I want a small caged drone for our online gift shop: no remote, you toss it up, it hovers by itself and you steer it with your hand. It's for kids of eight and up and for bored adults, in the living room. It should hold a height between 0.5 and 1.5 m over the floor and back off from a hand held beside it at 10 to 30 cm. It has to catch itself after a gentle toss even on a half-flat battery, fly for at least 3 minutes, and recharge within an hour from the micro-USB lead we already pack. Our safety people have agreed to about 13 W at full throttle. The look is a shiny red flying saucer.

Returns and parcels are what hurt us. The toy has to go into our gift box, 125 x 125 x 55 mm inside, and weigh under 35 g. It will be dropped from 1.5 m onto hard floors, and it mustn't switch itself on in the post. A palm or a face must never meet a blade when someone catches it or it flies into them, and it should stop by itself if a blade gets held. The battery must not be reachable without a tool. I'd also like our returns bench to be able to swap blades, motors or battery with a small screwdriver and no soldering.

We plan on 200,000 a year. This is a cheap impulse buy, so cost matters in every piece, but one that comes back costs us more than we earned on it. How it's made and who makes it is up to you.

## Design

**What the brief comes down to**

The toy must lift itself with something to spare, carry its own sensors and keep its blades inside a shell. I take 28 g as the nominal mass, but size the lift for 32 g, the heavier estimate with 0.95 mm walls and a plug on every lead. A fall from 1.5 m then brings 0.032 × 9.81 × 1.5 = 0.47 J.

**Lift and steering inside a saucer**

1. *Four fixed rotors.* Two stacked rotors of 47 mm radius would fit the same cage and sweep 6,900 mm², against 4,200 mm² for four small ones, so they would hover on less power. But they need a tilting linkage to move sideways, and backing off from a hand is the whole game. Four rotors steer by speed alone. Adjacent rotors turn in opposite senses.

2. *A 110 mm cage.* The motors stand on a 58 mm circle, so neighbouring axes are 41 mm apart. Each propeller sweeps 36.7 mm, which leaves 4.3 mm between discs and about 2 mm from a tip to the lower cage's screw bosses. A wider cage would take larger rotors, but it would use up the roughly 7 mm of packing room left on each side in the box.

3. *Direct drive by brushed coreless motors, 6 x 15 mm.* Brushless motors would each need a three-phase driver; these need one transistor each.
   - Hover: 32 g over four rotors, with 16% lost on cage and body, is 9.5 g each. About 3 of those 16 points are the price of a third ring under the blades. The ideal power is about 0.57 W a rotor; at a figure of merit of 0.5, about 1.1 W. That is just under 0.39 mN m at 28,000 rpm.
   - Full throttle: 0.52 mN m at 31,000 rpm. The motor gives 0.6 mN m/A × 0.9 A = 0.54 mN m, and needs 1.95 V of back-EMF plus 1.57 V over its winding, 3.5 V in all.
   - The propeller's press fit carries 0.52 / 0.4 = 1.3 N at the shaft's surface, and 3 N at stall. The motor's own bushes take the thrust of about 0.12 N.

**Keeping hands off the blades**

4. *Two cage halves that meet at the blades' height.* The rim needs eight air slots, 7.3 mm high. In a one-piece shell each would need a slide in the mould. With the seam at 28.5 mm every slot is open at the parting face, and both halves come from plain two-plate moulds. Four upright bars part each slot into openings 5.6 mm wide, half of every bar on either cage half. Without them a flat fingertip could slip through a slot 33 mm long to the blades, about 7 mm behind it.

5. *A lattice dome.* Its ribs are 1 mm thick, with webs that deepen the four diagonal spines. It stands about 12 mm over the hubs and over 6 mm from the tips, so a fingertip that dips into an opening has some way to go. The nearly closed crown lies almost wholly between the rotor discs, where it costs little air.

6. *The lower cage is the chassis.* One ABS moulding holds the belly pod, motor cups, feet, rings and spokes. Three rings between the belly and the struts' hoop leave gaps of 7.9 mm at most; two would leave at least (31.2 − 2 × 1.05) / 3 = 9.7 mm, and a finger probe for children over three is 8.6 mm thick. Each foot stands under a motor, so a landing passes straight into its cup. Three crush ribs grip each can, and the cover closes 0.2 mm above it.

**Seeing a hand and the floor**

7. *Infrared echo.* Ultrasonic transducers of 10 mm or more would fill a whole 10 mm pillar. A 3 mm diode fits in a slim black sleeve. Two look outward from opposite diagonal pillars, dipped by 15°, and one looks at the floor. They fire in turn, so one 38 kHz receiver under the belly serves all three. Its lens stands 2.3 mm out of the belly, to see sideways as well as down. Emitters on the other two diagonal pillars would cost two more diodes, sleeves and plugs; I left them out, since even four such narrow beams would leave gaps. Instead the controller is to turn the toy once a second as it hovers, so that two beams sweep every side, and to follow the turn with its gyro so that it still backs straight off.

**Power that survives a jam and a parcel**

8. *One protected lithium pouch, 170 mAh.* It gives 30 C × 0.17 = 5.1 A steadily, against 3.8 A at full throttle, and 10 A in bursts, against 4 × 3.7 / 1.74 = 8.5 A with all rotors stalled. The board reads the current on a shunt and stops the motors after 0.2 s of excess. The pouch lies in a smooth cradle over the board, under two foam pads that let it swell by a tenth.

9. *A sunken button.* Its tip ends 0.1 mm inside the belly's face, in a 7 mm dish, and it needs 3.5 N. A flat sheet of packing can't press it. The plug of a loose charging lead might, so the toy leaves the factory locked: the controller ignores the button until the lead has first brought it power. Two short presses while it is plugged in lock it again.

10. *Plugs on every loose lead.* Solder would be lighter and cheaper, but the returns bench could not swap a motor. Four motor plugs, three diode plugs and one cell plug press in from above. The cell's plug has two ways a pole, 5 A in all, which a jam of all four rotors exceeds for 0.2 s. Motor leads climb a slit in each cup and run in the hollow arms; the rim leads pass under small hooks on their spokes. All of them stay below the blades.

**Making, at 200,000 a year**

- Lower cage, upper cage, cover: ABS, injection moulded without slides, finished in metallic red. Openings are formed where the mould halves shut on each other, so most of their sides have draft.
- Propellers, two of each sense: PA6, injection moulded, since it fills a blade 0.65 mm thick.
- Rim sleeves, floor sleeve, receiver spacer: black PP, which stops infrared, injection moulded.
- Cell cradle: black PP, injection moulded, 0.75 mm walls.
- Cell pads and liner: self-adhesive foam and fish paper, die cut.
- Control board: 0.8 mm FR4, four copper layers, parts on both sides.
- Bought: motors, cell, diodes, lamp, receiver, micro-USB socket, switch, connectors, and eight 1.4 mm thread-forming screws (four 4 mm, four 5 mm long).

**Assembly**

1. Press the floor sleeve into the belly from below.
2. Lower the finished board onto its pins; drive two short screws.
3. Push in the four motors, senses alternating.
4. Tilt each rim sleeve into its window, press it down before its tooth, and push in its diode.
5. Press all eight plugs home, with cell and cover lying beside the pod.
6. Set in the cradle, then the cell with its liner and pads.
7. Fit the cover with its lamp; drive two short screws.
8. Press on the propellers. A dot on the clockwise ones matches a dot on the cover.
9. Set on the upper cage; drive four long screws from below.

For repair, four screws free the blades. With the propellers pulled off, two more screws free the cover, and with it the cell and the motors.

**Check against the brief**

The model doesn't yet have the closer lattice that the dome needs, as called for below.

- Gift box, 125 x 125 x 55 mm: met, 111.2 x 110 x 46.7 mm over the moulding tab.
- Under 35 g: to be tested. The estimate is 32 g, without what a closer lattice will add; the first ones are to be weighed.
- Catches itself on a half-flat battery: to be tested. The estimate is 12 g a rotor, so 4 × 12 × 0.84 / 32 = 1.26 times its weight, less whatever a closer lattice takes.
- 3 minutes: to be tested; 0.17 Ah / 2.6 A = 3.9 minutes if the cell is fully emptied.
- Recharge within an hour: to be tested; 170 mAh / 235 mA = 43 minutes, plus the slower last part.
- About 13 W: missed on a full cell, by estimate. At half charge the motors take 4 × 0.9 × 3.7 = 13.3 W; with the electronics it is 3.8 A, or 14 W if the cell held 3.7 V under that load. A full cell lifts 1.4 times the weight instead of 1.26, so each motor draws about 0.9 × 1.4 / 1.26 = 1.0 A at 3.8 V, or 15 W for the four. The controller must cap the motors' power before release; it has no such cap yet.
- Hover height of 0.5 to 1.5 m: to be tested, over dark floors too, which send back less of the floor diode's light.
- Hand at 10 to 30 cm: to be tested. A 2.5 mm aperture 5.3 mm before the diode's tip lets light out only about 25° to either side, so without its turn the toy would see a hand only in front of the two emitters. At one turn a second no side goes unseen for longer than (180 − 50) / 360 = 0.36 s. A hand at 0.5 m/s comes 18 cm nearer in that time, less than the 20 cm between 30 and 10 cm. A quicker hand can come closer before it is seen; whether one turn a second is enough for it is to be tested too.
- Palm and face kept off the blades: not shown yet. The cage surrounds them, and at rest the dome is over 6 mm from the tips, but how far it gives under a catching hand or against a face has still to be worked out and tried. A small fingertip is another matter, and there the dome misses. The rim's openings, 5.6 mm wide, and the gaps round the belly, 7.9 mm at most, are too narrow for the 8.6 mm finger probe. But next to the rim the dome has openings over 10 mm across, and farther in some of about 8.6 mm. This is the first thing that must change before release: a closer lattice has to keep a child's finger off the blades. Its spacing, its weight and the lift it costs are still to be worked out, and the whole cage then needs a finger-probe test.
- Stops when a blade is held: to be tested.
- Fall of 1.5 m: to be tested; the thin lattice is the likeliest to crack, and after it the rim's bars, whose ends are free at the seam.
- Stays off in the post: to be tested; flat packing can't press the button, and if the plug of a loose charging lead does, the lock keeps the motors off. The toy must therefore be plugged in before its first flight, and customers and the returns bench have to lock it again before they post it; a leaflet has yet to be written to tell them how.
- Battery behind a tool: met, under the screwed cover and cage.
- Bench repair without solder: met for blades, motors and cell. The floor diode and the receiver are soldered.
- Shiny red flying saucer: met, a round shell 110 mm wide and 46.7 mm high, in metallic red.
- Cheap: not costed. Plugs and lacquer are where I would look first.

design.py (build123d, millimetres) builds the pieces and their assembly, and ends with product, the parts list, where each made piece names the folder of its shop programs. Its other words: bodies: what moves as one, the first standing still; joins: how the copies of a body hold; joints: a tree, each at 0 in the pose drawn; cables: drawn only; order: each copy with the way it comes from, and how far; show: about six seconds of the product at work; yearly: how many are made in a year; spec: the ratings, loads, sizes and flows of such a product; drives: what moves each axis; balances: it walks, flies, swims or balances. Part 1 of 2:

FILE: design.py
"""A caged, hand-controlled mini quadcopter."""

import math

from build123d import *


# Cage and rotors
CAGE_R = 55
SEAM_Z = 28.5  # where the cage halves meet
DECK_Z = 19.3  # top of the rings and spokes, and where the cover sits
WALL = 0.95
DRAFT, RIB_DRAFT, FINE_DRAFT = 1.5, 1, 0.6  # on walls, spokes and vents; on the lattice and struts; on bosses and cores
MOTOR_R = 29
ARMS = (0, 90, 180, 270)  # right, rear, left, front
SENSOR_SPOKES = (45, 225)
PLAIN_SPOKES = (135, 315)
BLADE_ANGLES = (110, -12, 5, 92)

# Rim
PILLAR_W = 10
RIM_T = 1
SLOT_DRAFT = 4
SLOT_CORNER = 1.6
SLOT_SPAN = (44, 57)  # the slots are cut between these radii
SLOT_BARS, SLOT_BAR_W = 4, 1.2  # upright bars in each slot, against fingertips; their width at the seam
TOP_HOOP_Z = (32, 33.4)
TOP_HOOP_R = (53.5, 54.6)
LOW_HOOP_Z = (23.3, 24.7)
LOW_HOOP_R = (53.2, 54.2)
LUG_W, LUG_H, LUG_OUT = 2.6, 2.2, 1.2  # the gate's tab on the right pillar

# Dome and its lattice
CROWN_Z = 46.7
DOME_R = 197
SHOULDER_R = 21
KNEE, SHOULDER_END = 12, 58  # slopes at which the shoulder starts and ends
DOME_T = 1
CROWN_HALF, CROWN_CORNER = 12.6, 13.9
CROWN_EYE = ((11.4, 2.6), (11.8, 8.6), (9.2, 4.6))
RIB_W, MAIN_RIB_W, SPINE_W = 1.15, 1.45, 2.25  # at their highest; the draft widens them downward
FORK_R, ZIGZAG_R, PETAL_R = 27, 38.5, 38.3
NECK_R = 49.6  # where the petals run into the pillars
NECK_W = (3, 6.3)  # on the arms, on the diagonals
PETAL_FOOT = ((52.6, 0.7), (51.3, 2.6))  # along and beside the pillar's line
WEB_W, WEB_DEPTH, WEB_SLOPES = (1.3, 1), 1.7, (3, 52)  # the webs under the diagonal spines: root and crest, depth under the skin, from and to
PIP_D, PIP_DEPTH = 1.1, 2.5  # ejector pips under the zigzag's outer nodes
DIMPLE_D, DIMPLE_DEPTH, DIMPLE_SLOPE = 1, 0.15, 44  # on the petals' necks
WINDOW_CORNER = 0.4
RIB_EDGE = 0.2

# Fastening of the halves
SCREW_D, SCREW_HEAD_D, SCREW_HEAD_H = 1.4, 2.7, 1.15
SHORT_SCREW, LONG_SCREW = 4, 5
PILOT_D, CLEAR_D, BOSS_D = 1.1, 1.6, 3
PILOT_DEPTH = 5.6
RIM_SCREW_R = 51.8
WELL_D, WELL_BOSS_W, WELL_FLOOR = 2.9, 4.7, 1.2
PEG_R, PEG_D, PEG_L, PEG_PLAY, PEG_BOSS_W, SOCKET_W = 53.1, 1.2, 2.2, 0.2, 2, 3.5
LEAD_IN = 0.3

# Push fits: the bore clears the part, and ribs crush by twice the moulding's scatter
CRUSH, CRUSH_RIB_H, CRUSH_RIB_W, PUSH_PLAY = 0.2, 0.35, 0.8, 0.04

# Struts, rings and spokes of the lower cage
STRUT_FOOT = (49, 17.5)
STRUT_T = 1.4  # along the radius
BLOCK_W, STRUT_W, SEAT_PAD_W = 5.2, 3.9, 7.9
FOOT_HOOP_R, FOOT_HOOP_Z = (48.5, 49.7), 18
RINGS = ((40.6, 15.7), (35.1, 17.4), (26.2, 17.4))  # outer radius, lower edge; the gaps stay under the 8.6 mm of a child's finger probe
RING_T = 1.05
OUTRIGGER_W = 1.8
SPOKE_W, SPOKE_Z = 2.1, 17.9
CHANNEL_W, CHANNEL_Z = 3.6, 17.6  # the spokes that carry the sensor leads
POST_R, POST_D, POST_H = 23.5, 2.3, 2.3
GUSSET = ((48.4, DECK_Z), (48.6, 21.6), (51.6, 23), (52.6, 23), (49.6, DECK_Z))
HOOK_R, HOOK_L, HOOK_GAP = 31.6, 1.6, 0.3

# Body, pod, cups and feet
BODY_R, ARM_W, ARM_BLEND = 17.3, 7, 4
TRAY_Z, TRAY_FLOOR = 16.4, 1
POD_R, POD_Z, POD_EDGE, POD_WALL, POD_FLOOR = 16.3, 4.5, 1.3, 1.1, 1.2
FLOOR_Z = POD_Z + POD_FLOOR
CUP_D = (7.9, 8.2)
FOOT_D, FOOT_H = (3.3, 3.9), 7.3
FOOT_CORE_D = 1.7
STRAP_W, CUP_WINDOW_Z, CUP_WINDOW_BACK = 3.1, 11.5, 0.7
SLIT_W, SLIT_OUT, SLIT_DRAFT = 2.5, 5, 3  # carries the motor's leads, and tapers since the mould's halves shut on each other in it
COVER_SCREW_R, SCREWED_ARMS = 20, (0, 180)  # on posts that part the motor's leads into two lanes
BOARD_BOSS_FOOT = 3.8  # bears a plug's 35 N
VENTS, VENT_R, VENT_L, VENT_W, VENT_PITCH = (200, 355), 11, 5, 1.2, 2.4

# Cover
COVER_Z, COVER_EDGE = 23.3, 0.9
CAP_D, CAP_HOLE_D = 8.3, 4
CAP_PLAY, CAP_GAP = 0.3, 0.2  # round and over the motor
HUMP_R, HUMP_Z = 15.4, 25
COLLAR_D = 7
COLLAR_RIB_W = 0.62
PLUG_SLOT = (3.6, 2.2)  # in the floor of the lamp's well: its plug passes, and its legs end inside
SHELF_Z, SHELF_R = 21.2, 11  # four ribs and the well's floor, which keep the cell down
HEAD_ROOM_D, HEAD_BRIDGE_L = 3, 4.8  # the screws' heads are sunk in the arms
POST_TOP = COVER_Z - SCREW_HEAD_H - WALL
MARK_D, MARK_H, MARK_R, MARKED_SECTION = 1.2, 0.2, 23, 1  # a dot on the clockwise blades and beside their motors
LOUVRE_R, LOUVRE_L, LOUVRE_W, LOUVRES = 9.8, 8, 1.5, 12
NOTCH_W, NOTCH_H = 2, 1.3

# Coreless motor 6 x 15
MOTOR_D, MOTOR_L, MOTOR_NOSE_D = 6, 15, 2.2
SHAFT_D, SHAFT_OUT = 0.8, 6.5
SEAT_DRAFT = 0.52
MOTOR_Z = 8.7  # its rear rim
MOTOR_TOP = MOTOR_Z + MOTOR_L
LEAD_ROOM = 0.6  # under the rear cap

# Propeller
HUB_Z, HUB_D, HUB_H = 26.4, 3.7, 4.9
BORE_D, BORE_FLAT = 0.86, 0.36  # three flats at this radius grip the 0.8 shaft
BORE_DEPTH = MOTOR_TOP + SHAFT_OUT - HUB_Z  # the shaft's end is the stop
BLADE_Z = 2.9  # above the hub's foot
CAMBER = 0.05
AEROFOIL = ((-1, 0.3), (-0.65, 0.78), (-0.2, 1), (0.45, 1), (0.85, 0.8), (1, 0.35))  # trailing edge to nose: place on the half chord, share of the thickness
# Radius, chord, pitch angle, thickness. The edges run out to 0.2; the middle is as thin as nylon fills
BLADE = ((0.7, 3.2, 30, 0.9), (4, 5, 28, 0.8), (8, 6.6, 22, 0.7), (12.5, 6.8, 17, 0.68), (16, 6.2, 14, 0.66), (18.2, 4.8, 12, 0.65))

# Infrared emitters T-1 (3 mm) and status lamp T-1 3/4 (5 mm)
LED3 = (3, 3.8, 5.2)  # lens, flange, height
LED5 = (5, 5, 7)  # without a flange
FLANGE_T, LED_PITCH, LED_LEG = 1, 2.54, 0.5
SLEEVE_D, APERTURE_D = 4.6, 2.5
RIM_SLEEVE_L, RIM_MOUTH, RIM_DIP = 9.5, (51.9, 20), 15
SLEEVE_STOP, SLEEVE_BACK_D = 7.4, 5.1  # the shoulder that stops on the jaws
SHRINK_D, SHRINK_L = 1.3, 4  # sleeving on the rim emitters' legs
JAW_R, JAW_Z, SEAT_Z, SEAT_W = 46.8, 23.2, 17.2, 6.7
JAW_RIB_R, SADDLE_PLAY = 45.9, 0.1
BACKSTOP_L, BACKSTOP_W, BACKSTOP_H, BACKSTOP_GAP = 2, 3, 0.55, 0.08  # the tooth behind a rim sleeve, and how far it rises past the shoulder
SLEEVE_TILT, SLEEVE_PIVOT = 4.5, 2  # a rim sleeve goes in nose first over its tooth, and is then pressed down
STUB_AT, STUB_Z, STUB_L = (5.7, -10.4), 0.9, 6.5
STUB_WELL_D, STUB_WEB_W, LED_PLAY = 6.6, 3.4, 0.3  # the well that seats the floor sleeve and screens its diode up to the board
LAMP_Z, LAMP_LEG = 22.5, 1

# Board and cell. Their places are in the pod's frame, whose x runs along the cell
POD_TURN = 135
BOARD_R, BOARD_T, BOARD_Z, BOARD_FLAT = 15, 0.8, 9.6, 14
BOARD_TOP = BOARD_Z + BOARD_T
BOARD_SCREWS = ((0, -6.9), (0, 6.9))
CRADLE_LEGS = ((11, 5.9), (-11, -1.5), (11, -5.9))  # each stands over a rib of the pod
PINS, PIN_D, PIN_PLAY, PIN_TOP = CRADLE_LEGS[:2], 1.3, 0.2, 12.1  # locate the board, then the cradle
LEDGES, LEDGE_R = (110, 242), 13.8  # ribs under the board's edge
USB_ANGLE, USB_MOUTH_R = 270, 14.6
PLUG_GAP, PLUG_H = 1.3, 8.5  # micro-USB B: a mated plug's grip, before the mouth and across
USB_W, USB_H, USB_L, USB_NOTCH_W = 7.5, 2.5, 5.4, 8.4  # micro-USB B receptacle
RECEIVER_X, RECEIVER_Z, RECEIVER_BEND = 1.2, 4.2, 1.5  # its row of legs, its face, and the legs' length from the body to their bend
RECEIVER_L, RECEIVER_W, RECEIVER_T, RECEIVER_LENS = 6.95, 5, 2.8, 2  # Minicast case
THIN_WALL, HOOD_H, HOOD_PLAY, GUIDE_D = 0.75, 1.2, 0.2, 1  # the PP mouldings' wall; the spacer's hood, and its holes for the legs
OPENING_PLAY, LEG_HOLE_D, LEG_OUT = 0.6, 0.8, 0.5
SWITCH_AT = (-4, 0)
SWITCH_W, SWITCH_BODY_H, SWITCH_H, SWITCH_SPAN, SWITCH_LEGS = 6, 3.5, 5, 9, 4.5
BUTTON_D, BUTTON_TRAVEL, BUTTON_PLAY = 3.5, 0.25, 0.8
DISH_D, DISH_DEPTH = 7, 0.45  # the button lies in a dish, behind the belly's face
CELL_L, CELL_W, CELL_T, CELL_HEAD = 23, 17, 6.5, 3
CRADLE_GAP, CRADLE_PLAY, CRADLE_R = 1.9, 0.4, 14.2  # over the board, round the pouch, and across the floor's corners
CRADLE_SIDE, CRADLE_END, CRADLE_H = 10, 7, 3.5  # its walls
CELL_Z = BOARD_TOP + CRADLE_GAP + THIN_WALL
LINER_L, LINER_W, LINER_T = 21, 16, 0.2  # fish paper on the pouch, under the pads and the lamp's leads
PAD_L, PAD_W, PAD_T, PAD_CORNER, PAD_X = 15, 3.5, 2, 0.5, 6.3  # squeezed by a quarter, and by 60% once the pouch has swollen a tenth

# Plugs and sockets: pitch, width beyond the ways, back and front from the origin, socket's height, mated height
FLAT_PLUG = (1.2, 1.8, 2, 2.5, 1.55, 1.65)  # Molex Pico-EZmate, pressed in from above, with its leads level
UPRIGHT_PLUG = (0.8, 2.2, 0.9, 1.1, 2.6, 3.9)  # JST SUR, top entry
SOCKET_WALL, SOCKET_KEY, PLUG_GRIP = 0.35, 0.5, 0.02
FLAT_R, UPRIGHT_R = 9.9, 11.9
MOTOR_SOCKET_OFF = (0, -0.8, 0.8, 0)  # beside each arm's line
DIODE_SOCKETS = ((45, 0), (225, -2.3), (225, 3.4))  # spoke, and beside its line: the two rim emitters and the lamp
CELL_WAYS = 5  # plus, plus, thermistor, minus, minus
WIRE_D, MOTOR_WIRE_D, CELL_WIRE_D = 0.45, 0.55, 0.65  # 32, 30 and 28 AWG
BEND = 3.2  # a lead's bend radius, in diameters

POD = Rot(0, 0, POD_TURN)
UP = (Align.CENTER, Align.CENTER, Align.MIN)


def tan(angle):
    return math.tan(math.radians(angle))


def turned(x, y, angle):
    c, s = math.cos(math.radians(angle)), math.sin(math.radians(angle))
    return (x * c - y * s, x * s + y * c)


def around(angles, r=0, z=0):
    """Places at these angles round the centre line, each with its x pointing outward."""
    return [Rot(0, 0, angle) * Pos(r, 0, z) for angle in angles]


def rib_line(a, b):
    """A rib's middle and one end."""
    return ((a[0] + b[0]) / 2, (a[1] + b[1]) / 2), b


def dome_point(slope, inset):
    """Radius and height of the dome where it falls at this slope, inset below its skin."""
    x, z = turned(0, DOME_R - SHOULDER_R, -min(slope, KNEE))
    dx, dz = turned(0, SHOULDER_R - inset, -slope)
    return (x + dx, CROWN_Z - DOME_R + z + dz)


def crown_height(r):
    """The height of the dome's skin at this radius, inside the shoulder."""
    return CROWN_Z - DOME_R + math.sqrt(DOME_R ** 2 - r ** 2)


def dome_line(inset, start=0, end=SHOULDER_END):
    """The dome's meridian, from the crown outward."""
    with BuildLine() as line:
        for a, b in ((start, KNEE), (KNEE, end)):
            ThreePointArc(*[dome_point(slope, inset) for slope in (a, (a + b) / 2, b)])
    return line.line


def dome_band():
    """The dome's section."""
    with BuildSketch() as band:
        with BuildLine():
            add([*dome_line(0).edges(), *dome_line(DOME_T).edges()])
            for slope in (0, SHOULDER_END):
                Line(dome_point(slope, 0), dome_point(slope, DOME_T))
        make_face()
    return band.sketch


def spine_web():
    """The web that deepens a diagonal spine, on the +x spoke."""
    start, (root, crest) = WEB_SLOPES[0], WEB_W
    r, z = dome_point(start, DOME_T / 2)
    ahead, down = turned(1, 0, -start)
    with BuildPart() as web:
        with BuildSketch(Plane((r, 0, z), x_dir=(0, 1, 0), z_dir=(ahead, 0, down))):
            deep = DOME_T / 2 - WEB_DEPTH
            Polygon((-root / 2, 0), (-crest / 2, deep), (crest / 2, deep), (root / 2, 0), align=None)
        sweep(path=Plane.XZ * Wire(dome_line(DOME_T / 2, *WEB_SLOPES).edges()))
    return web.part


def lattice_windows():
    """The openings of the dome in plan: sixteen radial ribs, a zigzag and eight petals."""
    fork, petal = turned(FORK_R, 0, 22.5), turned(PETAL_R, 0, 22.5)
    ribs = [((0, 0), turned(CAGE_R + 3, 0, angle), wide) for angle, wide in ((0, MAIN_RIB_W), (22.5, RIB_W), (45, SPINE_W))]
    ribs += [(fork, turned(ZIGZAG_R, 0, angle), RIB_W) for angle in (0, 45)]
    ribs += [(petal, PETAL_FOOT[0], RIB_W), (petal, turned(PETAL_FOOT[1][0], -PETAL_FOOT[1][1], 45), RIB_W)]
    with BuildSketch() as windows:
        Polygon((CROWN_HALF, 0), (CAGE_R + 2, 0), turned(CAGE_R + 2, 0, 22.5), turned(CAGE_R + 2, 0, 45), (CROWN_CORNER, CROWN_CORNER),
                (CROWN_HALF, CROWN_HALF * tan(22.5)), align=None)
        for a, b, wide in ribs:
            SlotCenterPoint(*rib_line(a, b), wide, mode=Mode.SUBTRACT)
        for angle, wide, (along, beside) in zip((0, 45), NECK_W, PETAL_FOOT):
            crotch = beside + (petal[1] - beside) * (along - NECK_R) / (along - petal[0])
            side = [(NECK_R, crotch), (along - 1, wide / 2), (CAGE_R + 3, wide / 2)]
            Polygon(*[turned(x, y, angle) for x, y in [(x, -y) for x, y in side] + side[::-1]], align=None, mode=Mode.SUBTRACT)
        Polygon(*CROWN_EYE, align=None)
        fillet([v for v in windows.vertices() if math.hypot(v.X, v.Y) < CAGE_R], WINDOW_CORNER)
        mirror(about=Plane.XZ)
    return windows.sketch


def lattice_islands():
    """The steel in a quarter of the openings; each island narrows downward from its opening's highest corner."""
    with BuildPart() as islands:
        for window in lattice_windows().faces():
            top = crown_height(min(math.hypot(v.X, v.Y) for v in window.vertices())) + RIB_EDGE
            with BuildSketch(Plane.XY.offset(top)):
                add(window)
            extrude(amount=TOP_HOOP_Z[0] - 1 - top, taper=RIB_DRAFT)
    return islands.part


def rim_slots(hoop_z):
    """The eight slots between the pillars, from a hoop's edge out past the seam, less their bars."""
    way = 1 if hoop_z < SEAM_Z else -1
    half = CAGE_R * math.sin(math.radians(22.5) - PILLAR_W / 2 / CAGE_R)
    root, past = half - abs(SEAM_Z - hoop_z) * tan(SLOT_DRAFT), half + tan(SLOT_DRAFT)
    foot, tip = [SLOT_BAR_W / 2 + deep * tan(SLOT_DRAFT) for deep in (abs(SEAM_Z - hoop_z) + 1, -2)]
    with BuildPart() as slot:
        with BuildSketch(Plane.YZ.offset(SLOT_SPAN[0])) as face:
            Polygon(*[(-root, hoop_z), (root, hoop_z), (past, SEAM_Z + way), (-past, SEAM_Z + way)][::way], align=None)
            fillet([v for v in face.vertices() if abs(v.Y - hoop_z) < 0.01], SLOT_CORNER)
            with GridLocations((2 * half + SLOT_BAR_W) / (SLOT_BARS + 1), 0, SLOT_BARS, 1):
                Polygon(*[(-foot, hoop_z - way), (foot, hoop_z - way), (tip, SEAM_Z + 2 * way), (-tip, SEAM_Z + 2 * way)][::way], align=None, mode=Mode.SUBTRACT)
        extrude(amount=SLOT_SPAN[1] - SLOT_SPAN[0])
    return [Rot(0, 0, 22.5 + 45 * k) * slot.part for k in range(8)]


def pillar_boss(r, wide, height):
    """A boss on the inside of a pillar, widening by its draft from the seam over this height."""
    with BuildPart() as boss:
        with BuildSketch(Plane.XY.offset(SEAM_Z + height)):
            with Locations((r + 2, 0)):
                SlotCenterToCenter(4, wide + 2 * abs(height) * tan(FINE_DRAFT))
        extrude(amount=-height, taper=FINE_DRAFT)
    return boss.part


def pilot(depth):
    """The hole for a thread-forming screw, with its lead-in at z = 0."""
    with BuildPart() as hole:
        with BuildSketch(Plane.XZ):
            Polygon((0, 0), (PILOT_D / 2 + LEAD_IN, 0), (PILOT_D / 2, LEAD_IN), (PILOT_D / 2 - depth * tan(FINE_DRAFT), depth), (0, depth), align=None)
        revolve(axis=Axis.Z)
    return hole.part


def crush_ribs(d, length, wide=CRUSH_RIB_W):
    """Three ribs that grip a part of diameter d, which enters at z = 0. Their crests run straight down; their flanks have draft."""
    with BuildPart() as rib:
        with BuildSketch(Plane.YZ.offset((d - CRUSH) / 2 + CRUSH_RIB_H)):
            Trapezoid(wide + 2 * length * tan(FINE_DRAFT), length, 90 - FINE_DRAFT, align=(Align.CENTER, Align.MAX))
        extrude(amount=-CRUSH_RIB_H, taper=40)
    with BuildPart() as ribs:
        with PolarLocations(0, 3):
            add(rib.part)
    return ribs.part


def make_upper_cage():
    hoop_in, hoop_out = TOP_HOOP_R
    with BuildPart() as bosses:
        with Locations(*around(ARMS)):
            add(pillar_boss(RIM_SCREW_R, BOSS_D, 10))
        with Locations(*around(SENSOR_SPOKES + PLAIN_SPOKES)):
            add(pillar_boss(PEG_R, PEG_BOSS_W, 10))
        with BuildSketch(Plane.XZ):
            with BuildLine():
                add(dome_line(DOME_T / 2))
                Polyline(dome_point(SHOULDER_END, DOME_T / 2), (CAGE_R - RIM_T / 2, SEAM_Z), (0, SEAM_Z), dome_point(0, DOME_T / 2))
            make_face()
        revolve(axis=Axis.Z, mode=Mode.INTERSECT)
    with BuildPart() as rim:
        with BuildSketch(Plane.XZ) as section:
            Polygon((CAGE_R - RIM_T, SEAM_Z), (CAGE_R, SEAM_Z), (hoop_out, TOP_HOOP_Z[1]), (hoop_in, TOP_HOOP_Z[1]), (hoop_in, TOP_HOOP_Z[0]), align=None)
            fillet(section.vertices().group_by(Axis.Y)[-1].sort_by(Axis.X)[-1], RIB_EDGE)
        revolve(axis=Axis.Z)
        add(rim_slots(TOP_HOOP_Z[0]), mode=Mode.SUBTRACT)
    with BuildPart() as cage:
        with BuildSketch(Plane.XZ):
            add(dome_band())
        revolve(axis=Axis.Z)
        with PolarLocations(0, 4):
            add(lattice_islands(), mode=Mode.SUBTRACT)
        flanks = {edge for face in cage.faces() if abs(face.normal_at().Z) < 2 * tan(RIB_DRAFT) for edge in face.edges()}
        skin = [face for face in cage.faces() if face.geom_type in (GeomType.SPHERE, GeomType.TORUS) and face.normal_at().Z > 0]
        chamfer([edge for face in skin for edge in face.edges() if edge in flanks], RIB_EDGE)
        with Locations(*around(SENSOR_SPOKES + PLAIN_SPOKES)):
            add(spine_web())
        with Locations(*around(ARMS + SENSOR_SPOKES + PLAIN_SPOKES, ZIGZAG_R - 1, crown_height(ZIGZAG_R - 1) - PIP_DEPTH)):
            Cone(PIP_D / 2 - 0.05, PIP_D / 2, PIP_DEPTH - DOME_T / 2, align=UP)
        with Locations(*around(ARMS + SENSOR_SPOKES + PLAIN_SPOKES, *dome_point(DIMPLE_SLOPE, DIMPLE_DEPTH - DIMPLE_D))):
            Sphere(DIMPLE_D, mode=Mode.SUBTRACT)
        add([rim.part, bosses.part])
        with BuildSketch(Plane.XZ):
            Polygon((CAGE_R - 0.5, SEAM_Z), (CAGE_R + LUG_OUT, SEAM_Z), (CAGE_R + LUG_OUT - 0.1, SEAM_Z + LUG_H / 2), (CAGE_R - 0.5, SEAM_Z + LUG_H), align=None)
        extrude(amount=LUG_W / 2, both=True)
        with Locations(*around(ARMS, RIM_SCREW_R, SEAM_Z)):
            add(pilot(PILOT_DEPTH), mode=Mode.SUBTRACT)
        with Locations(*around(SENSOR_SPOKES + PLAIN_SPOKES, PEG_R, SEAM_Z - PEG_L)):
            Cone(PEG_D / 2 - 0.2, PEG_D / 2, LEAD_IN, align=UP)
            with Locations((0, 0, LEAD_IN)):
                Cylinder(PEG_D / 2, PEG_L, align=UP)
    return cage.part


def body_outline(inset=0):
    """The round body with its four arms, in plan."""
    with BuildSketch() as plan:
        Circle(BODY_R - inset)
        with PolarLocations(0, 2, angular_range=180):
            SlotCenterToCenter(2 * MOTOR_R, ARM_W - 2 * inset)
        fillet([v for v in plan.vertices() if math.hypot(v.X, v.Y) < MOTOR_R - 1], ARM_BLEND + inset)
    return plan.sketch


def pod_body(inset, floor):
    """The belly pod's outside, or with an inset its room."""
    high = TRAY_Z + TRAY_FLOOR / 2 - POD_Z
    with BuildPart() as pod:
        with Locations((0, 0, floor)):
            Cone(POD_R - inset, POD_R - inset + high * tan(1), high, align=UP)
        fillet(pod.edges().group_by(Axis.Z)[0], POD_EDGE - inset * 0.8)
        flat = (*turned(USB_MOUTH_R + PLUG_GAP - inset, 0, POD_TURN + USB_ANGLE), BOARD_Z + (PLUG_H - USB_H) / 2)  # lets the plug go home
        split(bisect_by=Plane(flat, z_dir=(*turned(1, 0, POD_TURN + USB_ANGLE), -tan(FINE_DRAFT))), keep=Keep.BOTTOM)
    return pod.part


def tray_room():
    """The inside of the pod and of the channels in the arms."""
    with BuildPart() as room:
        with BuildSketch(Plane.XY.offset(DECK_Z)):
            add(body_outline(WALL))
        extrude(amount=TRAY_Z + TRAY_FLOOR - DECK_Z, taper=DRAFT)
        with Locations(*around(ARMS, MOTOR_R - CUP_D[1] / 2 - 0.1, TRAY_Z)):
            Box(MOTOR_D + 2, ARM_W, DECK_Z - TRAY_Z, align=(Align.MIN, Align.CENTER, Align.MIN), mode=Mode.SUBTRACT)
        add(pod_body(POD_WALL, FLOOR_Z))
    return room.part


def cup_room():
    """The motor's seat, the room for its leads, the slit and the core of the foot, about the motor's axis."""
    bore, floor = (MOTOR_D + PUSH_PLAY) / 2, MOTOR_Z - LEAD_ROOM
    mouth = bore + (DECK_Z - LEAD_IN - MOTOR_Z) * tan(SEAT_DRAFT)
    with BuildPart() as room:
        with BuildSketch(Plane.XZ):
            Polygon((0, 1.2), (FOOT_CORE_D / 2 - 0.15, 1.2), (FOOT_CORE_D / 2 + 0.1, floor), (bore - 0.5, floor), (bore - 0.5, MOTOR_Z), (bore, MOTOR_Z),
                    (mouth, DECK_Z - LEAD_IN), (mouth + 0.15, DECK_Z), (0, DECK_Z), align=None)
        revolve(axis=Axis.Z)
        with BuildSketch(Plane.XY.offset(DECK_Z)):
            with Locations((-MOTOR_D / 2, 0)):
                Rectangle(2 * SLIT_OUT - MOTOR_D, SLIT_W)
        extrude(amount=floor - DECK_Z, taper=SLIT_DRAFT)
        with Locations((0, 0, DECK_Z - 2 * LEAD_IN)):
            add(crush_ribs(MOTOR_D, DECK_Z - 2 * LEAD_IN - floor), mode=Mode.SUBTRACT)
    return room.part


def cup_windows():
    """The two windows at a cup's foot, open below."""
    with BuildPart() as window:
        with BuildSketch(Plane.XY.offset(FOOT_H - 1)):
            with Locations((-CUP_WINDOW_BACK, STRAP_W / 2 - 0.1)):
                Rectangle(MOTOR_D, MOTOR_D, align=(Align.MIN, Align.MIN))
        extrude(amount=CUP_WINDOW_Z - FOOT_H + 1, taper=DRAFT)
        fillet(window.edges().group_by(Axis.Z)[-1].filter_by(Axis.X), 0.8)
        mirror(about=Plane.XZ)
    return window.part


def motor_cup():
    """A windowed cup on its foot, about the motor's axis."""
    with BuildPart() as cup:
        with Locations((0, 0, FOOT_H)):
            Cone(CUP_D[0] / 2, CUP_D[1] / 2, DECK_Z - FOOT_H, align=UP)
        fillet(cup.edges().group_by(Axis.Z)[0], 0.7)
        add(cup_windows(), mode=Mode.SUBTRACT)
        Cone(FOOT_D[0] / 2, FOOT_D[1] / 2, MOTOR_Z - LEAD_ROOM, align=UP)
        fillet(cup.edges().group_by(Axis.Z)[0], 0.5)
    return cup.part


def screw_well():
    """The well and hole of a rim screw, open below."""
    seat = SEAM_Z - WELL_FLOOR
    with BuildPart() as well:
        with BuildSketch(Plane.XZ):
            Polygon((0, TRAY_Z), (WELL_D / 2 + (seat - TRAY_Z) * tan(FINE_DRAFT), TRAY_Z), (WELL_D / 2, seat), (CLEAR_D / 2, seat), (CLEAR_D / 2, SEAM_Z), (0, SEAM_Z), align=None)
        revolve(axis=Axis.Z)
    return well.part


def peg_hole():
    """The hole for a peg of the upper cage, down from the seam."""
    r, deep = (PEG_D + PEG_PLAY) / 2, PEG_L + 1
    with BuildPart() as hole:
        with BuildSketch(Plane.XZ):
            Polygon((0, -deep), (r, -deep), (r, -LEAD_IN), (r + 0.15, 0), (0, 0), align=None)
        revolve(axis=Axis.Z)
    return hole.part


def sleeve_plane():
    """At a rim sleeve's mouth on the +x spoke: z runs inward along the sleeve, y is up."""
    return Plane(origin=(RIM_MOUTH[0], 0, RIM_MOUTH[1]), x_dir=(0, -1, 0), z_dir=(-1, 0, tan(RIM_DIP)))


def jaw_face(z):
    """The radius, at this height, of the jaws' inner face, which is square to the sleeve."""
    stop = sleeve_plane().from_local_coords((0, 0, SLEEVE_STOP))
    return stop.X + (z - stop.Z) * tan(RIM_DIP)


def sleeve_way():
    """The saddle between the jaws and the window in the pad, which taper as the sleeve does."""
    with BuildPart() as way:
        with BuildSketch(sleeve_plane().offset(RIM_SLEEVE_L)) as section:
            half = (SLEEVE_D + SADDLE_PLAY) / 2
            Rectangle(2 * half, half, align=(Align.CENTER, Align.MIN))
            fillet(section.vertices().group_by(Axis.Y)[-1], 0.7)
            Circle(half)
        extrude(amount=-RIM_SLEEVE_L - 3, taper=FINE_DRAFT)
    return way.part


def fin(profile, wide):
    """A side view stood up along the +x spoke: this wide at the deck, and thinner by its draft above and below."""
    side = [(wide / 2 - abs(z - DECK_Z) * tan(DRAFT), z) for z in (TRAY_Z - 1, DECK_Z, SEAM_Z)]
    with BuildPart() as rib:
        with BuildSketch(Plane.XZ):
            Polygon(*profile, align=None)
        extrude(amount=wide, both=True)
        with BuildSketch(Plane.YZ):
            Polygon(*side, *[(-y, z) for y, z in side[::-1]], align=None)
        extrude(amount=CAGE_R, mode=Mode.INTERSECT)
    return rib.part


def channel_room():
    """The groove for a sensor's leads along its spoke."""
    with BuildPart() as room:
        with BuildSketch(Plane.XY.offset(DECK_Z)):
            with Locations((BODY_R + 1, 0)):
                Rectangle(RINGS[0][0] - RING_T - BODY_R - 1.5, CHANNEL_W - 2 * WALL, align=(Align.MIN, Align.CENTER))
        extrude(amount=CHANNEL_Z + WALL - DECK_Z, taper=DRAFT)
    return room.part


def backstop():
    """The tooth on a sensor's spoke that takes a push on the sleeve."""
    heel = sleeve_plane().from_local_coords((0, -SLEEVE_BACK_D / 2, RIM_SLEEVE_L))
    face, top = heel.X - BACKSTOP_GAP, heel.Z + BACKSTOP_H
    return fin([(face - BACKSTOP_L, DECK_Z), (face + 0.02, DECK_Z), (face, top), (face - BACKSTOP_L / 2, top)], BACKSTOP_W)


def stub_seat():
    """The floor sleeve's seat, open below, and over it the hole for the diode's lens."""
    bore, lens, roof = (SLEEVE_D + PUSH_PLAY) / 2, (LED3[0] + LED_PLAY) / 2, STUB_Z + STUB_L
    with BuildPart() as room:
        with BuildSketch(Plane.XZ):
            Polygon((0, POD_Z), (bore + LEAD_IN, POD_Z), (bore + 0.04, POD_Z + LEAD_IN), (bore, roof), (lens + 0.02, roof), (lens, roof + WALL), (0, roof + WALL), align=None)
        revolve(axis=Axis.Z)
        with Locations((0, 0, POD_Z + LEAD_IN)):
            add(crush_ribs(SLEEVE_D, roof - POD_Z - LEAD_IN), rotation=(180, 0, 0), mode=Mode.SUBTRACT)
    return room.part


def button_hole():
    """The button's hole: a dish for the fingertip outside, a lead-in inside."""
    r = (BUTTON_D + BUTTON_PLAY) / 2
    with BuildPart() as hole:
        with BuildSketch(Plane.XZ):
            Polygon((0, POD_Z), (DISH_D / 2, POD_Z), (r, POD_Z + DISH_DEPTH), (r, FLOOR_Z - LEAD_IN), (r + LEAD_IN, FLOOR_Z), (0, FLOOR_Z), align=None)
        revolve(axis=Axis.Z)
    return hole.part


def receiver_window():
    """The receiver's opening, a funnel from inside; in the pod's frame."""
    play = OPENING_PLAY + 2 * LEAD_IN
    with BuildPart() as window:
        with BuildSketch(Plane.XY.offset(FLOOR_Z)):
            with Locations((RECEIVER_X + RECEIVER_BEND + RECEIVER_L / 2, 0)):
                RectangleRounded(RECEIVER_L + play, RECEIVER_W + play, 2 * LEAD_IN)
        extrude(amount=-POD_FLOOR, taper=math.degrees(math.atan2(LEAD_IN, POD_FLOOR)))
    return window.part


def usb_notch():
    """The opening for the charging plug, open below."""
    with BuildPart() as opening:
        with BuildSketch(Plane.YZ.rotated((0, 0, POD_TURN + USB_ANGLE)).offset(USB_MOUTH_R - 0.7)) as notch:
            with Locations((0, POD_Z - 1)):
                Trapezoid(USB_NOTCH_W + 0.4, BOARD_Z + 0.4 - POD_Z + 1, 88, align=(Align.CENTER, Align.MIN))
            fillet(notch.vertices().group_by(Axis.Y)[-1], 0.5)
        extrude(amount=4)
    return opening.part


def board_ribs():
    """Angle in the pod's frame, and inner end, of each rib that the board lies on."""
    return [(angle, LEDGE_R) for angle in LEDGES] + [(math.degrees(math.atan2(y, x)), math.hypot(x, y) - PIN_D) for x, y in CRADLE_LEGS]


def hook_window():
    """The opening through which the mould forms the underside of a lead hook."""
    with BuildPart() as window:
        with Locations((HOOK_R, -CHANNEL_W / 2 + WALL, CHANNEL_Z)):
            Box(HOOK_L + 0.4, 1.4, DECK_Z + HOOK_GAP - CHANNEL_Z, align=(Align.CENTER, Align.MIN, Align.MIN))
    return window.part


def make_lower_cage():
    hoop_in, hoop_out = LOW_HOOP_R
    foot_r, foot_z = STRUT_FOOT
    with BuildPart() as struts:  # blocks, plain struts and sensor pads under the pillars
        with BuildSketch(Plane.XY.offset(LOW_HOOP_Z[1])):
            for angles, wide in ((ARMS, BLOCK_W), (PLAIN_SPOKES, STRUT_W), (SENSOR_SPOKES, SEAT_PAD_W)):
                with Locations(*around(angles, foot_r + 2)):
                    Rectangle(10, wide)
        extrude(amount=foot_z - LOW_HOOP_Z[1], taper=RIB_DRAFT)
        with BuildSketch(Plane.XZ):
            Polygon((foot_r - STRUT_T, foot_z), (foot_r, foot_z), (hoop_out, LOW_HOOP_Z[0]), (hoop_in + 0.4, LOW_HOOP_Z[1] - 0.6), align=None)
        revolve(axis=Axis.Z, mode=Mode.INTERSECT)
    with BuildPart() as bosses:
        with Locations(*around(ARMS)):
            add(pillar_boss(RIM_SCREW_R, WELL_BOSS_W, -10))
        with Locations(*around(SENSOR_SPOKES + PLAIN_SPOKES)):
            add(pillar_boss(PEG_R, SOCKET_W, -10))
        with BuildSketch(Plane.XZ):
            Polygon((0, foot_z), (foot_r - STRUT_T / 2, foot_z), (hoop_out - STRUT_T / 2, LOW_HOOP_Z[0]), (CAGE_R - RIM_T / 2, SEAM_Z), (0, SEAM_Z), align=None)
        revolve(axis=Axis.Z, mode=Mode.INTERSECT)
    with BuildPart() as body:
        with BuildSketch(Plane.XY.offset(DECK_Z)):
            add(body_outline())
        extrude(amount=TRAY_Z - DECK_Z, taper=DRAFT)
        fillet(body.edges().group_by(Axis.Z)[0], 0.5)
        add(pod_body(0, POD_Z))
        with Locations(*around(ARMS, MOTOR_R)):
            add(motor_cup())
    with BuildPart() as seat:  # a spoke with the jaws for a rim sleeve
        add(fin([(jaw_face(DECK_Z), SEAT_Z), (foot_r - 0.3, SEAT_Z), (foot_r + 0.6, foot_z + 1.1), (foot_r + 0.6, DECK_Z + 0.4), (JAW_R + 0.1, DECK_Z + 1.2),
                 (JAW_R, JAW_Z), (jaw_face(JAW_Z), JAW_Z), (jaw_face(DECK_Z), DECK_Z)], SEAT_W))
        add(fin([(BODY_R - WALL / 2, CHANNEL_Z), (JAW_R, CHANNEL_Z), (JAW_R, DECK_Z), (BODY_R - WALL / 2, DECK_Z)], CHANNEL_W))
    with BuildPart() as cage:
        with BuildSketch(Plane.XZ):
            Polygon((hoop_in, LOW_HOOP_Z[0]), (hoop_out, LOW_HOOP_Z[0]), (CAGE_R, SEAM_Z), (CAGE_R - RIM_T, SEAM_Z), align=None)
        revolve(axis=Axis.Z)
        add(rim_slots(LOW_HOOP_Z[1]), mode=Mode.SUBTRACT)
        add([struts.part, bosses.part])
        with BuildSketch(Plane.XZ) as rings:
            for r, z in RINGS:
                Polygon((r - RING_T + 0.06, z), (r - 0.06, z), (r, DECK_Z), (r - RING_T, DECK_Z), align=None)
            Polygon((FOOT_HOOP_R[0] + 0.05, FOOT_HOOP_Z), (FOOT_HOOP_R[1] - 0.25, FOOT_HOOP_Z), (FOOT_HOOP_R[1], DECK_Z), (FOOT_HOOP_R[0], DECK_Z), align=None)
            fillet([v for v in rings.vertices() if v.Y < FOOT_HOOP_Z - 0.5], 0.35)
        revolve(axis=Axis.Z)
        with Locations(*around(ARMS)):  # outriggers from the cups to the blocks
            add(fin([(MOTOR_R + 2, TRAY_Z + 0.2), (RINGS[0][0], foot_z + 0.3), (foot_r, foot_z + 0.3), (foot_r + 0.5, DECK_Z), (MOTOR_R + 2, DECK_Z)], OUTRIGGER_W))
        with Locations(*around(PLAIN_SPOKES)):
            add(fin([(BODY_R - WALL / 2, SPOKE_Z), (foot_r, SPOKE_Z), (foot_r + 0.5, DECK_Z), (BODY_R - WALL / 2, DECK_Z)], SPOKE_W))
            add(fin(GUSSET[::-1], WALL + 0.15))
        with Locations(*around(PLAIN_SPOKES, POST_R, DECK_Z)):
            Cone(POST_D / 2 + 0.05, POST_D / 2, POST_H, align=UP)
        with Locations(*around(SENSOR_SPOKES)):
            add(seat.part)
        add(body.part)
        add(tray_room(), mode=Mode.SUBTRACT)
        with Locations(*around(ARMS, MOTOR_R)):
            add(cup_room(), mode=Mode.SUBTRACT)
        with Locations(*around(ARMS, RIM_SCREW_R)):
            add(screw_well(), mode=Mode.SUBTRACT)
        with Locations(*around(SENSOR_SPOKES + PLAIN_SPOKES, PEG_R, SEAM_Z)):
            add(peg_hole(), mode=Mode.SUBTRACT)
        with Locations(*around(SENSOR_SPOKES)):
            add([sleeve_way(), channel_room()], mode=Mode.SUBTRACT)
            add(backstop())
            gripped = SLEEVE_D - 2 * (RIM_SLEEVE_L - RIM_MOUTH[0] + JAW_RIB_R) * tan(FINE_DRAFT)
            with Locations(*[(JAW_RIB_R, side * (gripped - CRUSH + CRUSH_RIB_W) / 2, DECK_Z) for side in (1, -1)]):
                Cylinder(CRUSH_RIB_W / 2, JAW_Z - LEAD_IN - DECK_Z, align=UP)
            with Locations((HOOK_R, -CHANNEL_W / 2, DECK_Z)):
                Box(HOOK_L, WALL + 1.3, HOOK_GAP + WALL, align=(Align.CENTER, Align.MIN, Align.MIN))
            add(hook_window(), mode=Mode.SUBTRACT)

        # Posts for the cover's screws; bosses, ribs and pins for the board; the floor emitter's well
        with Locations(*around(SCREWED_ARMS, COVER_SCREW_R, TRAY_Z + TRAY_FLOOR)):
            Cone(BOSS_D / 2 + 0.05, BOSS_D / 2, POST_TOP - TRAY_Z - TRAY_FLOOR, align=UP)
        with Locations(*around(SCREWED_ARMS, COVER_SCREW_R, POST_TOP)):
            add(pilot(POST_TOP - TRAY_Z - TRAY_FLOOR), rotation=(180, 0, 0), mode=Mode.SUBTRACT)
        with Locations(*[POD * Pos(x, y, FLOOR_Z) for x, y in BOARD_SCREWS]):
            Cone(BOARD_BOSS_FOOT / 2, BOSS_D / 2, BOARD_Z - FLOOR_Z, align=UP)
        with Locations(*[POD * Pos(x, y, BOARD_Z) for x, y in BOARD_SCREWS]):
            add(pilot(SHORT_SCREW - BOARD_T + 0.6), rotation=(180, 0, 0), mode=Mode.SUBTRACT)
        stub_r, stub_angle = math.hypot(*STUB_AT), math.degrees(math.atan2(STUB_AT[1], STUB_AT[0]))
        with BuildSketch(Plane.XY.offset(FLOOR_Z - 0.2)):
            for angle, r, wide in [(POD_TURN + angle, r, WALL + 0.1) for angle, r in board_ribs()] + [(stub_angle, stub_r, STUB_WEB_W)]:
                with Locations(*around([angle], r)):
                    Rectangle(POD_R - POD_WALL * 0.7 - r, wide, align=(Align.MIN, Align.CENTER))
        extrude(amount=BOARD_Z - FLOOR_Z + 0.2, taper=FINE_DRAFT)
        with Locations(*[POD * Pos(x, y, FLOOR_Z) for x, y in PINS]):
            Cone(PIN_D / 2 + 0.07, PIN_D / 2, PIN_TOP - 2 * LEAD_IN - FLOOR_Z, align=UP)
            with Locations((0, 0, PIN_TOP - 2 * LEAD_IN - FLOOR_Z)):
                Cone(PIN_D / 2, PIN_D / 2 - LEAD_IN, 2 * LEAD_IN, align=UP)
        with Locations((*STUB_AT, FLOOR_Z)):
            Cone(STUB_WELL_D / 2, STUB_WELL_D / 2 - 0.07, BOARD_Z - FLOOR_Z, align=UP)

        # Openings for the optics, the button, air and light, and the charging plug
        with Locations(STUB_AT):
            add(stub_seat(), mode=Mode.SUBTRACT)
            with Locations((0, 0, STUB_Z + STUB_L + WALL)):
                Cone((LED3[1] + LED_PLAY) / 2, (LED3[1] + LED_PLAY) / 2 + LEAD_IN / 2, BOARD_Z - STUB_Z - STUB_L - WALL, align=UP, mode=Mode.SUBTRACT)
        with Locations(POD):
            add([receiver_window(), Pos(*SWITCH_AT) * button_hole()], mode=Mode.SUBTRACT)
        with BuildSketch(Plane.XY.offset(POD_Z)):
            with Locations(*around(VENTS, VENT_R)):
                with GridLocations(0, VENT_PITCH, 1, 3):
                    SlotOverall(VENT_L, VENT_W)
        extrude(amount=POD_FLOOR, taper=DRAFT, mode=Mode.SUBTRACT)
        add(usb_notch(), mode=Mode.SUBTRACT)
    return cage.part


def hump(inset):
    """The low dome on the cover, or with an inset its room."""
    with BuildPart() as dome:
        with BuildSketch(Plane.XZ):
            with BuildLine():
                TangentArc((COLLAR_D / 2 - 0.4, HUMP_Z - inset), (HUMP_R, COVER_Z - inset), tangent=(1, -0.05))
                Polyline((HUMP_R, COVER_Z - inset), (HUMP_R, COVER_Z - inset - 0.4), (0, COVER_Z - inset - 0.4), (0, HUMP_Z - inset), (COLLAR_D / 2 - 0.4, HUMP_Z - inset))
            make_face()
        revolve(axis=Axis.Z)
    return dome.part


def cover_room():
    """The inside of the cover: body, arms, motor caps, and the notches for the sensor leads."""
    with BuildPart() as room:
        with BuildSketch(Plane.XY.offset(DECK_Z)):
            add(body_outline(WALL))
        extrude(amount=COVER_Z - WALL - DECK_Z, taper=DRAFT)
        add(hump(WALL))
        with Locations(*around(ARMS, MOTOR_R, DECK_Z)):
            Cone((MOTOR_D + CAP_PLAY) / 2 + 0.06, (MOTOR_D + CAP_PLAY) / 2, MOTOR_TOP + CAP_GAP - DECK_Z, align=UP)
        with Locations(*around(SENSOR_SPOKES, BODY_R - WALL / 2, DECK_Z)):
            Box(2.4, NOTCH_W, NOTCH_H, align=UP)
    return room.part


def lamp_seat():
    """The lamp's well, open above."""
    bore, top = (LED5[0] + PUSH_PLAY) / 2, HUMP_Z + 0.3
    with BuildPart() as room:
        with BuildSketch(Plane.XZ):
            Polygon((0, LAMP_Z), (bore, LAMP_Z), (bore + 0.03, top - LEAD_IN), (bore + 0.2, top), (0, top), align=None)
        revolve(axis=Axis.Z)
        with Locations((0, 0, top - LEAD_IN)):
            add(crush_ribs(LED5[0], top - LEAD_IN - LAMP_Z, COLLAR_RIB_W), mode=Mode.SUBTRACT)
    return room.part


def head_room():
    """The recess for a screw's head in an arm of the cover."""
    with BuildPart() as room:
        with Locations((0, 0, COVER_Z - SCREW_HEAD_H)):
            Cone(HEAD_ROOM_D / 2, HEAD_ROOM_D / 2 + 0.05, SCREW_HEAD_H, align=UP)
    return room.part


def make_cover():
    with BuildPart() as cap:
        Cone(CAP_D / 2 + 0.05, CAP_D / 2 - 0.05, MOTOR_TOP + CAP_GAP + WALL - DECK_Z, align=UP)
        fillet(cap.edges().group_by(Axis.Z)[-1], 0.7)
    with BuildPart() as shelf:
        with BuildSketch(Plane.XY.offset(HUMP_Z)):
            with PolarLocations(COLLAR_D / 2 - WALL / 2, 4):
                Rectangle(SHELF_R - COLLAR_D / 2 + WALL / 2, WALL + 0.05, align=(Align.MIN, Align.CENTER))
        extrude(amount=SHELF_Z - HUMP_Z, taper=FINE_DRAFT)
        with BuildSketch(Plane.XZ):
            Polygon((0, SHELF_Z), (HUMP_R, SHELF_Z), (HUMP_R, COVER_Z - WALL / 3), (0, HUMP_Z), align=None)
        revolve(axis=Axis.Z, mode=Mode.INTERSECT)
    with BuildPart() as cover:
        with BuildSketch(Plane.XY.offset(DECK_Z)):
            add(body_outline())
        extrude(amount=COVER_Z - DECK_Z, taper=DRAFT)
        fillet(cover.edges().group_by(Axis.Z)[-1], COVER_EDGE)
        add(hump(0))
        with Locations(*around(ARMS, MOTOR_R, DECK_Z)):
            add(cap.part)
        add(cover_room(), mode=Mode.SUBTRACT)
        with BuildSketch(Plane.XY.offset(COVER_Z - WALL / 2)):  # bridges under the screws' heads
            with Locations(*around(SCREWED_ARMS, COVER_SCREW_R)):
                Rectangle(HEAD_BRIDGE_L, ARM_W - WALL)
        extrude(amount=POST_TOP - COVER_Z + WALL / 2, taper=DRAFT)
        with Locations(*around(SCREWED_ARMS, COVER_SCREW_R)):
            add(head_room(), mode=Mode.SUBTRACT)
            with Locations((0, 0, POST_TOP)):
                Cylinder(CLEAR_D / 2, WALL, align=UP, mode=Mode.SUBTRACT)
        with BuildSketch(Plane.XY.offset(HUMP_Z + 1)):
            with PolarLocations(LOUVRE_R, LOUVRES, 180 / LOUVRES):
                SlotOverall(LOUVRE_L, LOUVRE_W)
            with Locations(*around(ARMS, MOTOR_R)):
                Circle(CAP_HOLE_D / 2)
        extrude(amount=COVER_Z - WALL - HUMP_Z - 1, taper=DRAFT, mode=Mode.SUBTRACT)
        add(shelf.part)
        with BuildSketch(Plane.XZ):  # the lamp's well, with its collar
            Polygon((0, SHELF_Z), (COLLAR_D / 2 - 0.08, SHELF_Z), (COLLAR_D / 2, HUMP_Z - WALL / 2), (COLLAR_D / 2 - 0.2, HUMP_Z + 0.3), (0, HUMP_Z + 0.3), align=None)
        revolve(axis=Axis.Z)
        add(lamp_seat(), mode=Mode.SUBTRACT)
        with BuildSketch(Plane.XY.offset(SHELF_Z)):
            RectangleRounded(*PLUG_SLOT, LEAD_IN, rotation=POD_TURN)
        extrude(amount=LAMP_Z - SHELF_Z, taper=DRAFT, mode=Mode.SUBTRACT)
        with Locations(*around(ARMS[1::2], MARK_R, COVER_Z)):
            Cone(MARK_D / 2, MARK_D / 2 - MARK_H, MARK_H, align=UP)
    return cover.part


def blade_line(chord, pitch, hand, lift=0):
    """A blade's mean line from trailing edge to nose, or with a lift its upper or lower face; hand 1 turns anticlockwise."""
    y, z = turned(chord / 2, 0, pitch)
    return [(hand * y * u, BLADE_Z + z * u + CAMBER * chord * (1 - u * u) + lift * share) for u, share in AEROFOIL]


def propeller(hand):
    with BuildPart() as blade:
        for r, chord, pitch, thick in BLADE:
            upper, lower = (blade_line(chord, pitch, hand, side * thick / 2) for side in (1, -1))
            with BuildSketch(Plane.YZ.offset(r)):
                with BuildLine():
                    Spline(*upper)
                    Line(upper[-1], lower[-1])
                    Spline(*lower[::-1])
                    Line(lower[0], upper[0])
                make_face()
        loft()
        if hand < 0:
            r, chord, _, thick = BLADE[MARKED_SECTION]
            with Locations((r, 0, BLADE_Z + CAMBER * chord + 0.2)):
                Cone(MARK_D / 2, MARK_D / 2 - 0.05, thick / 2 + MARK_H - 0.1, align=UP)
    with BuildPart() as prop:
        with BuildSketch(Plane.XZ) as hub:
            Polygon((0, 0), (HUB_D / 2 - 0.4, 0), (HUB_D / 2, 1.4), (HUB_D / 2, HUB_H), (0, HUB_H), align=None)
            fillet(hub.vertices().group_by(Axis.Y)[-1].sort_by(Axis.X)[-1], 0.7)
        revolve(axis=Axis.Z)
        with PolarLocations(0, 2):
            add(blade.part)
        with BuildSketch():
            Circle(BORE_D / 2)
            RegularPolygon(BORE_FLAT, 3, major_radius=False, mode=Mode.INTERSECT)
        extrude(amount=BORE_DEPTH, mode=Mode.SUBTRACT)
        Cone(BORE_FLAT + LEAD_IN, BORE_FLAT - 0.1, LEAD_IN + 0.1, align=UP, mode=Mode.SUBTRACT)
    return prop.part


def make_anticlockwise_propeller():
    return propeller(1)


def make_clockwise_propeller():
    return propeller(-1)


def rim_sleeve_room():
    """The aperture, and behind it the seat that grips a T-1 diode; the mouth is at z = 0."""
    seat, step = (LED3[0] + PUSH_PLAY) / 2, RIM_SLEEVE_L - (LED3[2] - FLANGE_T) - 0.2
    with BuildPart() as room:
        with BuildSketch(Plane.XZ):
            Polygon((0, 0), (APERTURE_D / 2, 0), (APERTURE_D / 2 + 0.07, step), (seat, step + 0.5), (seat, RIM_SLEEVE_L - LEAD_IN), (seat + 0.1, RIM_SLEEVE_L), (0, RIM_SLEEVE_L), align=None)
        revolve(axis=Axis.Z)
        with Locations((0, 0, RIM_SLEEVE_L - LEAD_IN / 2)):
            add(crush_ribs(LED3[0], RIM_SLEEVE_L - step), mode=Mode.SUBTRACT)
    return room.part


def floor_sleeve_room():
    """The aperture, and behind it room for the diode's lens, which it doesn't touch."""
    bore, step = (LED3[0] + LED_PLAY) / 2 - 0.05, BOARD_Z - LED3[2] - STUB_Z - 0.5
    with BuildPart() as room:
        with BuildSketch(Plane.XZ):
            Polygon((0, 0), (APERTURE_D / 2, 0), (APERTURE_D / 2 + 0.05, step), (bore - 0.03, step + 0.5), (bore, STUB_L), (0, STUB_L), align=None)
        revolve(axis=Axis.Z)
    return room.part


def sleeve(length, nose, room, stop=None):
    with BuildPart() as tube:
        Cone(SLEEVE_D / 2 - length * tan(FINE_DRAFT), SLEEVE_D / 2, length, align=UP)
        fillet(tube.edges().group_by(Axis.Z)[0], nose)
        if stop:
            with Locations((0, 0, stop)):
                Cone(SLEEVE_BACK_D / 2 - (length - stop) * tan(DRAFT), SLEEVE_BACK_D / 2, length - stop, align=UP)
        add(room, mode=Mode.SUBTRACT)
    return tube.part


def make_rim_sleeve():
    return sleeve(RIM_SLEEVE_L, 0.3, rim_sleeve_room(), SLEEVE_STOP)


def make_floor_sleeve():
    return sleeve(STUB_L, 0.8, floor_sleeve_room())


def diode(sizes, leg_d, leg_l):
    """A leaded diode: its flange stands on z = 0, the lens points up."""
    lens, flange, high = sizes
    with BuildPart() as led:
        Cylinder(lens / 2, high, align=UP)
        fillet(led.edges().group_by(Axis.Z)[-1], lens / 2 - 0.1)
        Cylinder(flange / 2, FLANGE_T, align=UP)
        with Locations((-LED_PITCH / 2, 0, -leg_l), (LED_PITCH / 2, 0, -leg_l)):
            Cylinder(leg_d / 2, leg_l, align=UP)
    return led.part


def make_rim_emitter():
    return diode(LED3, SHRINK_D - 0.1, SHRINK_L)


def make_floor_emitter():
    return diode(LED3, LED_LEG, BOARD_T + LEG_OUT)


def make_status_lamp():
    return diode(LED5, LED_LEG, LAMP_LEG)

def make_motor_can():
    """The front face lies on z = 0."""
    with BuildPart() as can:
        with Locations((0, 0, -MOTOR_L)):
            Cylinder(MOTOR_D / 2, MOTOR_L, align=UP)
        fillet(can.edges().group_by(Axis.Z)[-1], 0.4)
        Cylinder(MOTOR_NOSE_D / 2, 0.5, align=UP)
        with Locations((0, 0, -MOTOR_L)):
            Cylinder(MOTOR_D / 2 - 0.5, 0.8, mode=Mode.SUBTRACT)  # the brush cap lies inside the rim
        with Locations((0, 0, 0.5)):
            Hole(SHAFT_D / 2 + 0.03, MOTOR_L - 1.5)
    return can.part


def make_motor_shaft():
    with BuildPart() as shaft:
        with Locations((0, 0, 3 - MOTOR_L)):
            Cylinder(SHAFT_D / 2, SHAFT_OUT + MOTOR_L - 3, align=UP)
        chamfer(shaft.edges().group_by(Axis.Z)[-1], 0.1)
    return shaft.part


def stub_legs():
    """Where the floor emitter's anode and cathode pass through the board."""
    x, y = turned(*STUB_AT, -POD_TURN)
    return [(x + side * LED_PITCH / 2, y) for side in (-1, 1)]


def receiver_legs():
    """Where the receiver's output, ground and supply pass through the board."""
    return [(RECEIVER_X, k * LED_PITCH) for k in (-1, 0, 1)]


def make_board():
    with BuildPart() as board:
        with BuildSketch():
            Circle(BOARD_R)
            with Locations(*around([USB_ANGLE], BOARD_FLAT)):
                Rectangle(2, BOARD_R, align=(Align.MIN, Align.CENTER), mode=Mode.SUBTRACT)
            for places, d in ((BOARD_SCREWS, CLEAR_D), (PINS, PIN_D + PIN_PLAY), (stub_legs() + receiver_legs(), LEG_HOLE_D)):
                with Locations(*places):
                    Circle(d / 2, mode=Mode.SUBTRACT)
        extrude(amount=BOARD_T)
    return board.part


def plug_outline(kind, ways, grow=0):
    """A plug in plan: its ways lie along y, and one corner is cut off as its key."""
    pitch, beyond, back, front = kind[:4]
    with BuildSketch() as plan:
        with Locations(((front - back) / 2, 0)):
            Rectangle(back + front - 2 * SOCKET_WALL + grow, ways * pitch + beyond - 2 * SOCKET_WALL + grow)
        chamfer(plan.vertices().group_by(Axis.X)[0].sort_by(Axis.Y)[0], SOCKET_KEY)
    return plan.sketch


def socket(kind, ways):
    """It stands on z = 0; +x points to the board's edge."""
    pitch, beyond, back, front, high, _ = kind
    with BuildPart() as housing:
        with Locations((-back, 0, 0)):
            Box(back + front, ways * pitch + beyond, high, align=(Align.MIN, Align.CENTER, Align.MIN))
        with BuildSketch(Plane.XY.offset(SOCKET_WALL)):
            add(plug_outline(kind, ways))
        extrude(amount=high, mode=Mode.SUBTRACT)
        if kind is FLAT_PLUG:
            with Locations(*[(front, y, high) for y in way_places(kind, ways)]):  # notches for the leads
                Box(3 * SOCKET_WALL, CELL_WIRE_D + 0.15, 2 * (high - 2 * SOCKET_WALL), mode=Mode.SUBTRACT)
    return housing.part


def plug(kind, ways):
    with BuildPart() as housing:
        with BuildSketch(Plane.XY.offset(SOCKET_WALL)):
            add(plug_outline(kind, ways, PLUG_GRIP))
        extrude(amount=kind[-1] - SOCKET_WALL)
        chamfer(housing.edges().group_by(Axis.Z)[0], 0.15)
    return housing.part


def way_places(kind, ways):
    return [(k - (ways - 1) / 2) * kind[0] for k in range(ways)]


def make_motor_socket():
    return socket(FLAT_PLUG, 2)


def make_motor_plug():
    return plug(FLAT_PLUG, 2)


def make_cell_socket():
    return socket(FLAT_PLUG, CELL_WAYS)


def make_cell_plug():
    return plug(FLAT_PLUG, CELL_WAYS)


def make_diode_socket():
    return socket(UPRIGHT_PLUG, 2)


def make_diode_plug():
    return plug(UPRIGHT_PLUG, 2)


def make_usb_socket():
    """Micro-USB B: it stands on z = 0, with its mouth at x = 0."""
    with BuildPart() as socket:
        with BuildSketch(Plane.YZ) as shell:
            Rectangle(USB_W, USB_H, align=(Align.CENTER, Align.MIN))
            chamfer(shell.vertices().group_by(Axis.Y)[0], 0.9)
            fillet(shell.vertices().group_by(Axis.Y)[-1], 0.5)
        extrude(amount=-USB_L)
        with BuildSketch(Plane.YZ):
            add(shell.sketch_local)
            offset(amount=-0.3)
            with Locations((0, USB_H - 0.9)):
                Rectangle(5, 0.6, mode=Mode.SUBTRACT)  # the tongue
        extrude(amount=-3.5, mode=Mode.SUBTRACT)
    return socket.part


def make_receiver():
    """It lies face down on z = 0, so that its lens stands out of the pod and sees sideways; its legs are bent up at x = 0."""
    leg_z, leg_t = RECEIVER_T - 1.2, 0.3
    with BuildPart() as receiver:
        with Locations((RECEIVER_BEND, 0, 0)):
            Box(RECEIVER_L, RECEIVER_W, RECEIVER_T, align=(Align.MIN, Align.CENTER, Align.MIN))
        with Locations((RECEIVER_BEND + RECEIVER_L - RECEIVER_W / 2, 0, 0)):
            Sphere(RECEIVER_LENS)
        with Locations(*[(-leg_t / 2, k * LED_PITCH, leg_z) for k in (-1, 0, 1)]):
            Box(RECEIVER_BEND + leg_t, LED_LEG, leg_t, align=(Align.MIN, Align.CENTER, Align.MIN))
            Box(leg_t, LED_LEG, BOARD_TOP + LEG_OUT - RECEIVER_Z - leg_z, align=(Align.MIN, Align.CENTER, Align.MIN))
    return receiver.part


def make_receiver_spacer():
    """Backs the receiver on the board, guides its legs and hoods it from the light in the pod. The receiver's back lies on z = 0, its legs at x = 0."""
    wide, end = RECEIVER_W + HOOD_PLAY + 2 * THIN_WALL, RECEIVER_BEND + RECEIVER_L + HOOD_PLAY / 2 + THIN_WALL
    from_legs = (Align.MIN, Align.CENTER)
    with BuildPart() as spacer:
        with BuildSketch():
            with Locations((-GUIDE_D / 2 - THIN_WALL, 0)):
                RectangleRounded(end + GUIDE_D / 2 + THIN_WALL, 2 * (LED_PITCH + THIN_WALL) + GUIDE_D, PAD_CORNER, align=from_legs)
            with GridLocations(0, LED_PITCH, 1, 3):
                Circle(GUIDE_D / 2, mode=Mode.SUBTRACT)
        extrude(amount=THIN_WALL, taper=FINE_DRAFT)
        for z, start, high in ((THIN_WALL, RECEIVER_BEND, BOARD_Z - RECEIVER_Z - RECEIVER_T - THIN_WALL), (0, RECEIVER_BEND, -HOOD_H)):
            with BuildSketch(Plane.XY.offset(z)):  # the stand above and the hood below, both open toward the legs
                with Locations((start, 0)):
                    Rectangle(end - start - 0.05, wide + 0.05, align=from_legs)
                    Rectangle(end - start - THIN_WALL - 0.05, wide - 2 * THIN_WALL, align=from_legs, mode=Mode.SUBTRACT)
            extrude(amount=high, taper=FINE_DRAFT)
    return spacer.part


def make_switch_body():
    with BuildPart() as body:
        Box(SWITCH_W, SWITCH_W, SWITCH_BODY_H, align=UP)
        with Locations((0, 0, SWITCH_BODY_H)):
            Cylinder(BUTTON_D / 2 + 0.1, 2.6, mode=Mode.SUBTRACT)
        with GridLocations(0, SWITCH_LEGS, 1, 2):
            Box(SWITCH_SPAN, 0.7, 0.3, align=UP)
    return body.part
